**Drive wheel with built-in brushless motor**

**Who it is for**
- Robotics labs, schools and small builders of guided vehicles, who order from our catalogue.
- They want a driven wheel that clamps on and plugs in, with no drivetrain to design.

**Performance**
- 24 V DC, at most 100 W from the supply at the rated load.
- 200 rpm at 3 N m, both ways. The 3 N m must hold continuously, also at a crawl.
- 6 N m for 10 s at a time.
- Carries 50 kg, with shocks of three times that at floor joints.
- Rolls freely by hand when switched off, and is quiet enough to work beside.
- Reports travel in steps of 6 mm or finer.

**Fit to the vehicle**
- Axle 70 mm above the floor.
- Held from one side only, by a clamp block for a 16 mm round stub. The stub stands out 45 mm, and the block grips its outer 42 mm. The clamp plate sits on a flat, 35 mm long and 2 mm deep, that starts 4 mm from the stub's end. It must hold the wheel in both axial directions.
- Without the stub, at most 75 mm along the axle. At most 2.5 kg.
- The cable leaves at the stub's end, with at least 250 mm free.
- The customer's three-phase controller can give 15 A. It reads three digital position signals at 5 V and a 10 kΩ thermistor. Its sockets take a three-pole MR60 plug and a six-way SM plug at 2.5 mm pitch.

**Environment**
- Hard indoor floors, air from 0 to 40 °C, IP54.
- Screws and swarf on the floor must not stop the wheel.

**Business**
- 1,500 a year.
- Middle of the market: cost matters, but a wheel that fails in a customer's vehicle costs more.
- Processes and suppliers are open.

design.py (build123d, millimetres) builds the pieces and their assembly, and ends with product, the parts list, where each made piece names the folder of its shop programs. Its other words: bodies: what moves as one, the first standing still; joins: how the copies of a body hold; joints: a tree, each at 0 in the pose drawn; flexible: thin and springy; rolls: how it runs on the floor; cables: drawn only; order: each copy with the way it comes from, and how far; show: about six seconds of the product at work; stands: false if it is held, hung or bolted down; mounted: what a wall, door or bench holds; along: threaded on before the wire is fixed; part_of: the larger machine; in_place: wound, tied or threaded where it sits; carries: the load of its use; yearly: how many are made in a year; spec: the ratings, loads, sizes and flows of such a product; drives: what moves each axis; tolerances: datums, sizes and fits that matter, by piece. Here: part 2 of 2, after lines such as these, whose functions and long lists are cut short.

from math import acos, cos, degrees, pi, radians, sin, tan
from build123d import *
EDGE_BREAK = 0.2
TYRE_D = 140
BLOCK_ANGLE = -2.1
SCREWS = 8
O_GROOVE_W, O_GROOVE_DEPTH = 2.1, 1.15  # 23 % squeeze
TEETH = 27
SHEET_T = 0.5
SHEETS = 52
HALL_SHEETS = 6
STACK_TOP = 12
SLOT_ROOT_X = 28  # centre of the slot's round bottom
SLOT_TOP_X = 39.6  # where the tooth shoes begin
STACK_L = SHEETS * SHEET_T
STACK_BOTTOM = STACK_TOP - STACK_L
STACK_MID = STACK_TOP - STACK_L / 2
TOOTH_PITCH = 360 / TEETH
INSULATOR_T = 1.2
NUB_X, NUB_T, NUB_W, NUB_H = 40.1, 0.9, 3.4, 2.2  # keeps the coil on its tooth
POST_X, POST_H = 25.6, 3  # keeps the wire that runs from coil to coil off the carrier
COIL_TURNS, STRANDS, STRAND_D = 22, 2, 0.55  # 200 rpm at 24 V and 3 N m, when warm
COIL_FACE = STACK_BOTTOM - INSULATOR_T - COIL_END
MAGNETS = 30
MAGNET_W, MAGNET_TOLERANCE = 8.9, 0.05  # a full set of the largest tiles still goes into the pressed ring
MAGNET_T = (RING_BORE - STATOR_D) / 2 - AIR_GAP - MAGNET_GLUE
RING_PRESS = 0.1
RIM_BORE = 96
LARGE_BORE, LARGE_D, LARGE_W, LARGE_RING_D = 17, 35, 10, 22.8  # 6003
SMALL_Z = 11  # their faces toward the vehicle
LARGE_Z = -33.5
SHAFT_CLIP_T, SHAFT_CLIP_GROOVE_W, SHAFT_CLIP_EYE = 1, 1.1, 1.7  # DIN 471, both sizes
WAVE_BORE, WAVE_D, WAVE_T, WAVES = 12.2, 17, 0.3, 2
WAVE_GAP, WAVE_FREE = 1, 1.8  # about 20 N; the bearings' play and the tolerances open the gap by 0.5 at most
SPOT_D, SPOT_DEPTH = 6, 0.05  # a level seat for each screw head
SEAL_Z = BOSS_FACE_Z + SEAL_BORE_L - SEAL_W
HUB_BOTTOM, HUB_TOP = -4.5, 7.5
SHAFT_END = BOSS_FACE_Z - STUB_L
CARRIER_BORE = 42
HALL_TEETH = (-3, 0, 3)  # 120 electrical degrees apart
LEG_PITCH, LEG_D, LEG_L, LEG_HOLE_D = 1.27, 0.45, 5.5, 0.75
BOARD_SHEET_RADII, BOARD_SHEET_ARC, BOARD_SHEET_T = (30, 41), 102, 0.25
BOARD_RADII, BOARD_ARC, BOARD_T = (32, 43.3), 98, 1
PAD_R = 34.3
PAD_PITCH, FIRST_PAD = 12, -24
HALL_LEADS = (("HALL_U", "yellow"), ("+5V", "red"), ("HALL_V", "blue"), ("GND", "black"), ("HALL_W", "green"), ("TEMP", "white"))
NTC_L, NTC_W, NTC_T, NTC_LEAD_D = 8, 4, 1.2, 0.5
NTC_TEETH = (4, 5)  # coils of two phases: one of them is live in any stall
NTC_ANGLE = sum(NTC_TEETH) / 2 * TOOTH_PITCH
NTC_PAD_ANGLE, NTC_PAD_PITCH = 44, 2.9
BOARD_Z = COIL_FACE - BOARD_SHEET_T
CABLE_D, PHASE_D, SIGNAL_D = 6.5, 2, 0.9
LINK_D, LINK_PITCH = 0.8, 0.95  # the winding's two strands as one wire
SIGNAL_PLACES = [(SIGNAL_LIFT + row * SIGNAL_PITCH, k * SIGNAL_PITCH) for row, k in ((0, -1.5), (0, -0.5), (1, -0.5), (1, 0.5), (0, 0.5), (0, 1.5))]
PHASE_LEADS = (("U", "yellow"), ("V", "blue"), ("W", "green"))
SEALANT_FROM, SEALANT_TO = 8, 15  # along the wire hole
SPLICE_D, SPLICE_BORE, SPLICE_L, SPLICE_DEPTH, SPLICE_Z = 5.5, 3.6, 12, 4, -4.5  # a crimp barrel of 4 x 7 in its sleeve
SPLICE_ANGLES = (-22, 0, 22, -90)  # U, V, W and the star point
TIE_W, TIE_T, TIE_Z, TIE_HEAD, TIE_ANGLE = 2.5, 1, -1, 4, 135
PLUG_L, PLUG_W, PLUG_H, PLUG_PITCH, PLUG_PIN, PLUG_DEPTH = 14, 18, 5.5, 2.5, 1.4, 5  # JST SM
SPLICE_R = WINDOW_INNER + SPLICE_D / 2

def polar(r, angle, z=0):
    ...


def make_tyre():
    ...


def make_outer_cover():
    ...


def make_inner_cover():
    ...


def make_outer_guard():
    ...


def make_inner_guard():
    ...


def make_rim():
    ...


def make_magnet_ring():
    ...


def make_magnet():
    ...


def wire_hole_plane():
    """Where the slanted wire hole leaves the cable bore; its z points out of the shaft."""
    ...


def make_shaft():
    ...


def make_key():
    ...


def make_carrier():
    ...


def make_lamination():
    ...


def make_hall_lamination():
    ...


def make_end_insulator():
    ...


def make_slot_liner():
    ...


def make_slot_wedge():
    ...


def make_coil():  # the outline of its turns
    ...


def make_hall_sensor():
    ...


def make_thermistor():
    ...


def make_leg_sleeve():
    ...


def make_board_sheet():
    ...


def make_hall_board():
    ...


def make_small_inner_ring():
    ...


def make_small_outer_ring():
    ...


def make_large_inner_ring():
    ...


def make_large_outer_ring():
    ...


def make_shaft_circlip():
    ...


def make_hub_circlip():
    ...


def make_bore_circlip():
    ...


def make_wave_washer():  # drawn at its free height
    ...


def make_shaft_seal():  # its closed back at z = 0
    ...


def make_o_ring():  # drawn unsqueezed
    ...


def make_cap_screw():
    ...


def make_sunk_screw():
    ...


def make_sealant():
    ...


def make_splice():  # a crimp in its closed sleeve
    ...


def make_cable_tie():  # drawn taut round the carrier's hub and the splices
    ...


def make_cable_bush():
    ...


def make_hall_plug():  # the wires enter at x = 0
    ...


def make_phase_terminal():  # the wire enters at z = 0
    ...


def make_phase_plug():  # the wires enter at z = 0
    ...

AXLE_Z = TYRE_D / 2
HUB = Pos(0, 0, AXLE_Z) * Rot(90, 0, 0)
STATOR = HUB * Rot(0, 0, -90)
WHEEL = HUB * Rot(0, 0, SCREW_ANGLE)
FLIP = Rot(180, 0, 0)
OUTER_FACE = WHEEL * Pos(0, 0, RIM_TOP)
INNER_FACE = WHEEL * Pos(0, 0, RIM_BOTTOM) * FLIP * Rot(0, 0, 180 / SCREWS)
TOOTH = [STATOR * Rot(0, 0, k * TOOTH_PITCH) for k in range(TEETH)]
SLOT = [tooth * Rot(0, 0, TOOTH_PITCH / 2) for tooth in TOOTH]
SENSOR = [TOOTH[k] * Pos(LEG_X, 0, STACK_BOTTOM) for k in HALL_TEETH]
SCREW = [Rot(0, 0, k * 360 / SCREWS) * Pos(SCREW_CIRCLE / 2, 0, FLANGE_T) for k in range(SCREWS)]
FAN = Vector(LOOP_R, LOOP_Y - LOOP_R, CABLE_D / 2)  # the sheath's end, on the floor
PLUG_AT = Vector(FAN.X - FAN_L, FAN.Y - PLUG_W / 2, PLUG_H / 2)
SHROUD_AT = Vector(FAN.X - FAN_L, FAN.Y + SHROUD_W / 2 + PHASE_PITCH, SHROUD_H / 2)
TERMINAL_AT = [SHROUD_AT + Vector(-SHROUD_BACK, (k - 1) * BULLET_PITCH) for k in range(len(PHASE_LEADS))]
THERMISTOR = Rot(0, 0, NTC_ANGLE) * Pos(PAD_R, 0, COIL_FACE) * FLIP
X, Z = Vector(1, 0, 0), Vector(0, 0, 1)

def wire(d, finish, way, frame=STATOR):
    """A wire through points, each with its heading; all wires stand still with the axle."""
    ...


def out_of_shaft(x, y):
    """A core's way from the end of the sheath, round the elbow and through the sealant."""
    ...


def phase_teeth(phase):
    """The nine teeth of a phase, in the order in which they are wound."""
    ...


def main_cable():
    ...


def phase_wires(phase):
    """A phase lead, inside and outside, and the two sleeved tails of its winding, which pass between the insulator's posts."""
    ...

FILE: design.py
def coil_links(phase):
    """The wire that runs on from coil to coil, on the closed side: it lies outside the insulator's posts, each phase at its own height, and is varnished in."""
    teeth, z, links = phase_teeth(phase), STACK_TOP + INSULATOR_T + (phase + 0.6) * LINK_PITCH, []
    at_coil, at_post = SLOT_ROOT_X - LINK_D / 2, POST_X + (NUB_T + LINK_D + EDGE_BREAK) / 2
    for first, second in zip(teeth, teeth[1:]):
        way = [(at_coil, first), *((at_post, tooth) for tooth in range(first + 1, second)), (at_coil, second)]
        links.append(wire(LINK_D, "copper", [(polar(r, tooth * TOOTH_PITCH, z), polar(1, tooth * TOOTH_PITCH + 90)) for r, tooth in way]))
    return links


def hall_wires(k):
    """A signal lead from the sheath to its pad, and from the sheath's other end to the plug."""
    colour, place = f"{HALL_LEADS[k][1]} plastic", k - (len(HALL_LEADS) - 1) / 2
    angle, z = FIRST_PAD + k * PAD_PITCH, BOARD_Z - BOARD_T - SIGNAL_D / 2
    inside = out_of_shaft(*SIGNAL_PLACES[k]) + [(polar(CARRIER_BORE / 2, angle * 0.6, COIL_FACE + SIGNAL_D), polar(1, angle * 1.3, -0.9))]
    inside += [(polar(r, angle, z), polar(1, angle)) for r in (BOARD_SHEET_RADII[0], PAD_R)]
    end = PLUG_AT + Vector(0, place * PLUG_PITCH)
    outside = [(FAN + Vector(0, place * SIGNAL_D, 1), -X), (end, -X), (end - X * PLUG_DEPTH, -X)]
    return [wire(SIGNAL_D, colour, inside), wire(SIGNAL_D, colour, outside, Pos())]


def thermistor_wire(side):
    """One of the thermistor's two leads, up onto the board and to its pad."""
    r, z = PAD_R + side * NTC_W / 6, BOARD_Z - BOARD_T - NTC_LEAD_D / 2
    start, pad = NTC_ANGLE - degrees(NTC_L / 2 / PAD_R), NTC_PAD_ANGLE + side * degrees(NTC_PAD_PITCH / 2 / PAD_R)
    way = [(start, COIL_FACE - NTC_T / 2), (BOARD_ARC / 2, z), (pad, z)]
    return wire(NTC_LEAD_D, "black plastic", [(polar(r, angle, height), polar(1, angle - 90)) for angle, height in way])


if __name__ == "__main__":
    lamination, hall_lamination, insulator = make_lamination(), make_hall_lamination(), make_end_insulator()
    liner, coil, wedge, magnet = make_slot_liner(), make_coil(), make_slot_wedge(), make_magnet()
    sensor, sleeve, splice, terminal = make_hall_sensor(), make_leg_sleeve(), make_splice(), make_phase_terminal()
    cap_screw, sunk_screw, o_ring = make_cap_screw(), make_sunk_screw(), make_o_ring()
    sheets = [STATOR * Pos(0, 0, STACK_TOP - (k + 1) * SHEET_T) for k in range(SHEETS)]
    assembly = Compound(children=[
        STATOR * make_shaft(),  # Shaft-1
        STATOR * make_key(),  # Key-1
        STATOR * make_carrier(),  # Stator carrier-1
        STATOR * Pos(0, 0, HUB_TOP) * make_hub_circlip(),  # Hub circlip-1
        *[place * lamination for place in sheets[:-HALL_SHEETS]],  # Lamination
        *[place * hall_lamination for place in sheets[-HALL_SHEETS:]],  # Hall lamination
        STATOR * Pos(0, 0, STACK_TOP) * insulator,  # End insulator-1
        STATOR * Pos(0, 0, STACK_BOTTOM) * FLIP * insulator,  # End insulator-2
        *[slot * Pos(0, 0, STACK_MID) * liner for slot in SLOT],  # Slot liner
        *[tooth * Pos(0, 0, STACK_MID) * coil for tooth in TOOTH],  # Coil
        *[slot * Pos(SLOT_TOP_X, 0, STACK_MID) * Rot(0, 90, 0) * wedge for slot in SLOT],  # Slot wedge
        *[place * sensor for place in SENSOR],  # Hall sensor
        *[place * Pos(0, leg * LEG_PITCH) * sleeve for place in SENSOR for leg in (-1, 0, 1)],  # Leg sleeve
        STATOR * Pos(0, 0, COIL_FACE) * FLIP * make_board_sheet(),  # Board sheet-1
        STATOR * Pos(0, 0, BOARD_Z) * FLIP * make_hall_board(),  # Hall board-1
        STATOR * THERMISTOR * make_thermistor(),  # Thermistor-1
        *[STATOR * Pos(polar(SPLICE_R, angle, SPLICE_Z)) * splice for angle in SPLICE_ANGLES],  # Splice
        STATOR * Pos(0, 0, TIE_Z) * make_cable_tie(),  # Cable tie-1
        STATOR * wire_hole_plane().offset(SEALANT_FROM).location * make_sealant(),  # Sealant-1
        STATOR * Pos(0, 0, SHAFT_END) * make_cable_bush(),  # Cable bush-1
        STATOR * Pos(0, 0, SMALL_Z - WAVE_GAP / 2) * make_wave_washer(),  # Wave washer-1
        STATOR * Pos(0, 0, SMALL_Z) * make_small_inner_ring(),  # Small bearing inner ring-1
        STATOR * Pos(0, 0, LARGE_Z) * make_large_inner_ring(),  # Large bearing inner ring-1
        STATOR * Pos(0, 0, LARGE_Z - SHAFT_CLIP_T) * make_shaft_circlip(),  # Shaft circlip-1
        Pos(PLUG_AT) * make_hall_plug(),  # Hall plug-1
        Pos(SHROUD_AT) * Rot(0, -90, 0) * make_phase_plug(),  # Phase plug-1
        *[Pos(at) * Rot(0, -90, 0) * terminal for at in TERMINAL_AT],  # Phase terminal
        WHEEL * make_rim(),  # Rim-1
        HUB * Rot(0, 0, BLOCK_ANGLE) * make_tyre(),  # Tyre-1
        WHEEL * Pos(0, 0, STACK_BOTTOM) * make_magnet_ring(),  # Magnet ring-1
        *[WHEEL * Rot(0, 0, k * 360 / MAGNETS) * Pos(0, 0, STACK_BOTTOM) * magnet for k in range(MAGNETS)],  # Magnet
        OUTER_FACE * make_outer_cover(),  # Outer cover-1
        WHEEL * Pos(0, 0, SMALL_Z) * make_small_outer_ring(),  # Small bearing outer ring-1
        OUTER_FACE * Pos(0, 0, -O_GROOVE_DEPTH / 2) * o_ring,  # O-ring-1
        *[OUTER_FACE * place * Pos(0, 0, -SPOT_DEPTH) * cap_screw for place in SCREW],  # Cap screw
        OUTER_FACE * make_outer_guard(),  # Outer guard-1
        INNER_FACE * make_inner_cover(),  # Inner cover-1
        WHEEL * Pos(0, 0, LARGE_Z) * make_large_outer_ring(),  # Large bearing outer ring-1
        WHEEL * Pos(0, 0, LARGE_Z + LARGE_W) * make_bore_circlip(),  # Bore circlip-1
        INNER_FACE * Pos(0, 0, -O_GROOVE_W / 2) * o_ring,  # O-ring-2
        *[INNER_FACE * place * sunk_screw for place in SCREW],  # Countersunk screw
        INNER_FACE * make_inner_guard(),  # Inner guard-1
        WHEEL * Pos(0, 0, SEAL_Z) * make_shaft_seal(),  # Shaft seal-1
    ])


def copies(name, count):
    return [f"{name}-{k + 1}" for k in range(count)]


def step(names, way, travel):
    return {"put": names, "from": way, "travel": travel}


FRONT, BACK, ABOVE = [0, -1, 0], [0, 1, 0], [0, 0, 1]  # the closed side and the vehicle's side
STACK = copies("Lamination", SHEETS - HALL_SHEETS) + copies("Hall lamination", HALL_SHEETS)
COILS, LINERS, WEDGES = (copies(name, TEETH) for name in ("Coil", "Slot liner", "Slot wedge"))
SENSORS, SPLICES = copies("Hall sensor", len(HALL_TEETH)), copies("Splice", len(SPLICE_ANGLES))
SMALL_BEARING = ["Small bearing inner ring-1", "Small bearing outer ring-1"]
LARGE_BEARING = ["Large bearing inner ring-1", "Large bearing outer ring-1"]
PHASE_PLUG = "Amass MR60 plug, 3 poles, keyed and shrouded, 30 A"

product = {
    "name": "Brushless hub motor drive wheel, 24 V, 200 rpm",
    "yearly": 1500,
    "part_of": "mobile robot",
    "pieces": {
        "Tyre": {"folder": "tyre", "material": "rubber NR", "finish": "black rubber"},
        "Rim": {"folder": "rim", "material": "aluminium 6061-T6", "finish": "aluminium"},
        "Outer cover": {"folder": "outer_cover", "material": "aluminium 6061-T6", "finish": "aluminium"},
        "Inner cover": {"folder": "inner_cover", "material": "aluminium 6061-T6", "finish": "aluminium"},
        "Outer guard": {"folder": "outer_guard", "material": "PA6-GF30", "finish": "black plastic"},
        "Inner guard": {"folder": "inner_guard", "material": "PA6-GF30", "finish": "black plastic"},
        "Magnet ring": {"folder": "magnet_ring", "material": "mild steel S235", "finish": "zinc steel"},
        "Shaft": {"folder": "shaft", "material": "alloy steel 42CrMo4", "finish": "blackened steel"},
        "Stator carrier": {"folder": "carrier", "material": "aluminium 6061-T6", "finish": "aluminium"},
        "Lamination": {"folder": "lamination", "material": "electrical steel M400-50A", "finish": "steel"},
        "Hall lamination": {"folder": "hall_lamination", "material": "electrical steel M400-50A", "finish": "steel"},
        "End insulator": {"folder": "end_insulator", "material": "PA6-GF30", "finish": "grey plastic"},  # heat stabilised, rated for long service at 140 C
        "Slot liner": {"folder": "slot_liner", "material": "aramid paper", "finish": "white plastic"},
        "Slot wedge": {"folder": "slot_wedge", "material": "aramid paper", "finish": "white plastic"},
        "Board sheet": {"folder": "board_sheet", "material": "aramid paper", "finish": "white plastic"},
        "Hall board": {"folder": "hall_board", "material": "FR4", "finish": "green plastic"},
        "Coil": {"bought": f"enamelled copper wire {STRANDS} x {STRAND_D}, class 180, wound as a motor stator coil of {COIL_TURNS} turns",
                 "material": "copper", "finish": "copper", "grams": 6.7},
        "Magnet": {"bought": f"NdFeB 38M rotor magnet tile {STACK_L:g} x {MAGNET_W} x {MAGNET_T:g}, nickel plated, to +-{MAGNET_TOLERANCE}",
                   "material": "NdFeB", "finish": "nickel", "grams": 4.3},
        "Hall sensor": {"bought": "Hall latch SS41F, TO-92S, 5 V 6 mA", "finish": "black plastic", "grams": 0.1},
        "Thermistor": {"bought": "NTC thermistor 10k B3950, flat epoxy case with PTFE leads, 150 C", "finish": "black plastic", "grams": 0.1},
        "Leg sleeve": {"bought": "PTFE sleeving 0.5 x 0.9", "material": "PTFE", "finish": "blue plastic"},
        "Splice": {"bought": "parallel crimp terminal 2.5 mm2 in a closed glass braid sleeve, 20 A", "material": "copper", "finish": "white plastic", "grams": 0.7},
        "Cable tie": {"bought": "cable tie 2.5 x 150, heat stabilised", "material": "PA6", "finish": "white plastic", "flexible": True},
        "Sealant": {"bought": "RTV silicone sealant", "material": "silicone", "finish": "white rubber"},
        "Cable bush": {"bought": "strain relief grommet 6.5 x 8, with retaining bead", "material": "rubber EPDM", "finish": "black rubber"},
        "Hall plug": {"bought": "JST SMP-06V plug, 6 ways, 3 A", "finish": "black plastic", "grams": 1.5},
        "Phase plug": {"bought": PHASE_PLUG, "material": "PA6", "finish": "yellow plastic"},
        "Phase terminal": {"bought": PHASE_PLUG, "material": "brass", "finish": "brass"},
        # Each bearing is one sealed unit, 2RS, with C3 clearance; its balls, cage and seals go with the outer ring
        "Small bearing inner ring": {"bought": "BEARING 6001"},
        "Small bearing outer ring": {"bought": "BEARING 6001"},
        "Large bearing inner ring": {"bought": "BEARING 6003"},
        "Large bearing outer ring": {"bought": "BEARING 6003"},
        "Wave washer": {"bought": f"wave washer {WAVE_BORE} x {WAVE_D} x {WAVE_T}, {WAVES} waves, free height {WAVE_FREE}",
                        "material": "spring steel", "finish": "blackened steel", "flexible": True},
        "Shaft circlip": {"bought": "circlip DIN 471 17 x 1", "material": "spring steel", "finish": "blackened steel", "flexible": True},
        "Hub circlip": {"bought": "circlip DIN 471 16 x 1", "material": "spring steel", "finish": "blackened steel", "flexible": True},
        "Bore circlip": {"bought": "circlip DIN 472 35 x 1.5", "material": "spring steel", "finish": "blackened steel", "flexible": True},
        "Key": {"bought": "parallel key DIN 6885 A 5 x 5 x 10", "material": "steel C45", "finish": "steel"},
        "Shaft seal": {"bought": "radial shaft seal DIN 3760 17 x 32 x 7", "material": "rubber NBR", "finish": "black rubber", "grams": 7},
        "O-ring": {"bought": "ORING 94x1.5", "material": "rubber NBR"},
        "Cap screw": {"bought": "ISO4762 M3x10 with locking patch", "material": "stainless steel 304", "finish": "stainless steel"},
        "Countersunk screw": {"bought": "ISO10642 M3x10 with locking patch", "material": "stainless steel 304", "finish": "stainless steel"},
    },
    "bodies": {
        "axle": ["Shaft-1"],
        "wheel": ["Rim-1", "Tyre-1", "Magnet ring-1", "Outer cover-1", "Inner cover-1", SMALL_BEARING[1], LARGE_BEARING[1], "Bore circlip-1", "Shaft seal-1",
                  "Outer guard-1", "Inner guard-1",
                  *copies("O-ring", 2), *copies("Magnet", MAGNETS), *copies("Cap screw", SCREWS), *copies("Countersunk screw", SCREWS)],
    },
    "joins": [
        ["Tyre-1", "Rim-1", "overmould"],  # bonded to the primed rim, and keyed in its grooves and flutes
        ["Magnet ring-1", "Rim-1", "press"],  # and bonded, with a retaining compound for 150 C that cures on zinc
        *[[name, "Magnet ring-1", "glue"] for name in copies("Magnet", MAGNETS)],
        [SMALL_BEARING[1], "Outer cover-1", "press"],  # both bearings go in with retaining compound
        [LARGE_BEARING[1], "Inner cover-1", "press"],
        ["Shaft seal-1", "Inner cover-1", "press"],
        ["Bore circlip-1", "Inner cover-1", "snap"],
        ["Outer guard-1", "Outer cover-1", "glue"],  # both guards with silicone, which gives way as the aluminium grows
        ["Inner guard-1", "Inner cover-1", "glue"],
        ["Shaft circlip-1", "Shaft-1", "snap"],
        ["Hub circlip-1", "Shaft-1", "snap"],
        ["Stator carrier-1", "Shaft-1", "press"],
        *[[name, neighbour, "press"] for name, neighbour in zip(STACK, STACK[1:])],  # peg in pit
        *[[name, "Stator carrier-1", "press"] for name in STACK],
        *[[name, "End insulator-1", "tie"] for name in COILS],
        ["End insulator-1", STACK[0], "glue"],
        ["End insulator-2", STACK[-1], "glue"],
        *[[name, coil_name, "glue"] for names in (LINERS, WEDGES) for name, coil_name in zip(names, COILS)],
        *[[name, STACK[-HALL_SHEETS - 1], "glue"] for name in SENSORS],
        *[[name, "Hall board-1", "solder"] for name in SENSORS],
        ["Board sheet-1", COILS[0], "glue"],  # and to the other coils under it
        ["Hall board-1", "Board sheet-1", "glue"],
        *[["Thermistor-1", COILS[tooth], "glue"] for tooth in NTC_TEETH],
        *[["Cable tie-1", name, "tie"] for name in ["Stator carrier-1", *SPLICES]],
        ["Sealant-1", "Shaft-1", "glue"],
        ["Cable bush-1", "Shaft-1", "press"],
    ],
    "tolerances": {"Magnet ring": {"features": [{"at": [(RIM_BORE + RING_PRESS) / 2, 0, STACK_L / 2], "size": "js7"}]},
                   "Rim": {"features": [{"at": [RIM_BORE / 2, 0, STACK_MID], "size": "JS7"}]}},
    "joints": [{"name": "spin", "type": "hinge", "on": "axle", "moves": "wheel", "at": [0, 0, AXLE_Z], "axis": [0, 1, 0]}],
    # 0.72 N m an ampere when warm, and 1.06 ohms between leads when cold: 4.4 A rated, 9 A at the peak.
    "drives": [{"joint": "spin", "by": [COILS[0], "Magnet-1"], "rated": 3, "peak": 6, "speed": 1200, "brake": False}],
    "rolls": {"along": [1, 0, 0], "wheels": [["spin", "Tyre-1"]], "driven_by": "spin"},
    # Rails, both from the vehicle's controller, which also holds the fuse and the stop circuit:
    #   24 V, three phases, 4.4 A rated: phase plug, 1.5 mm2 leads U, V and W, splices, 9 coils each, star splice.
    #     The controller's limit is set to 9 A, for 10 s at a time; plug, leads and splices bear the 15 A that it can give.
    #   5 V, 25 mA at most: Hall plug, red and black leads, Hall board, three sensors; their signals return by the yellow, blue and green leads.
    #     The thermistor lies between the white lead and ground: the controller lowers the current from 120 C, and cuts it at 130 C.
    "cables": [main_cable(),
               *[w for phase in range(len(PHASE_LEADS)) for w in phase_wires(phase) + coil_links(phase)],
               *[w for k in range(len(HALL_LEADS)) for w in hall_wires(k)],
               *[thermistor_wire(side) for side in (-1, 1)]],
    "order": [
        {"group": "stator", "steps": [
            {"put": ["Stator carrier-1"]},
            {"group": "pack", "steps": [{"put": [STACK[0]]}, *[step([name], BACK, 2) for name in STACK[1:]]]},  # the die presses each sheet into the last
            step(["@pack"], BACK, 35),
            step(["End insulator-1"], FRONT, 10),
            step(["End insulator-2"], BACK, 10),
            step(LINERS, BACK, 35),
            *[{"put": [COILS[tooth]], "in_place": "wound"} for phase in range(len(PHASE_LEADS)) for tooth in phase_teeth(phase)],
            step(WEDGES, BACK, 35),
            step(SENSORS, BACK, 15),
            step(copies("Leg sleeve", 3 * len(HALL_TEETH)), BACK, 10),
            step(["Board sheet-1"], BACK, 10),
            step(["Hall board-1"], BACK, 10),
            step(["Thermistor-1"], BACK, 10),
            {"group": "keyed shaft", "steps": [{"put": ["Shaft-1"]}, step(["Key-1"], ABOVE, 10)]},
            step(["@keyed shaft"], BACK, 40),
            step(["Hub circlip-1"], FRONT, 15),
            *[step([name], FRONT, 25) for name in SPLICES],  # the cable is threaded now; the leads are crimped beyond the windows and drawn back
            {"put": ["Cable tie-1"], "in_place": "tied"},
            {"put": ["Sealant-1"], "in_place": "poured"},
            step(["Cable bush-1"], BACK, 20),
            {"group": "shaft side", "steps": [{"put": ["Inner cover-1"]}, step(LARGE_BEARING, FRONT, 30), step(["Bore circlip-1"], FRONT, 20), step(["O-ring-2"], FRONT, 10)]},
            step(["@shaft side"], BACK, 90),
            step(["Shaft circlip-1"], BACK, 70),
            step(["Shaft seal-1"], BACK, 70)]},  # greased, over a fitting sleeve that covers the flat
        {"put": ["Rim-1"]},
        {"put": ["Tyre-1"], "in_place": "poured"},  # pressed and vulcanised round the rim in its mould
        step(["Magnet ring-1"], BACK, 35),
        *[step([name], BACK, 35) for name in copies("Magnet", MAGNETS)],  # north and south in turn, down onto the rim's lip; a comb spaces them until the glue has set
        # The closed side is still open: a mandrel comes through it into the centre in the shaft's tip, and guides the stator past the magnets.
        # The fixture holds rim and stub in line, tip upward, until the outer cover is on.
        step(["@stator"], BACK, 45),
        step(copies("Countersunk screw", SCREWS), BACK, 15),
        step(["Wave washer-1"], FRONT, 15),
        step(["O-ring-1"], FRONT, 10),
        {"group": "closed side", "steps": [{"put": ["Outer cover-1"]}, step(SMALL_BEARING, BACK, 15)]},
        step(["@closed side"], FRONT, 15),
        step(copies("Cap screw", SCREWS), FRONT, 15),
        step(["Outer guard-1"], FRONT, 15),
        step(["Inner guard-1"], BACK, 80),  # over the cable and the stub, which the fixture has let go
        step(["Hall plug-1"], [-1, 0, 0], 10),
        step(["Phase plug-1", *copies("Phase terminal", len(PHASE_LEADS))], [-1, 0, 0], 15),
    ],
    "show": [{"move": {"spin": 360}, "seconds": 2}, {"move": {"spin": -360}, "seconds": 3}, {"move": {"spin": 0}, "seconds": 1.5}],
    "stands": False,
    "mounted": ["Shaft-1"],
    "carries": [{"on": ["Tyre-1"], "newtons": 500, "way": [0, 0, 1]}],  # the floor's push under 50 kg
    "spec": {
        "grams": 2000,
        "size": [None, None, TYRE_D],
        "volts": 24, "watts": 100,  # taken from the supply; 63 W of it reach the tyre
        "ip": 54,
        "loads": [{"joint": "spin", "newton_metres": 6}],
    },
}
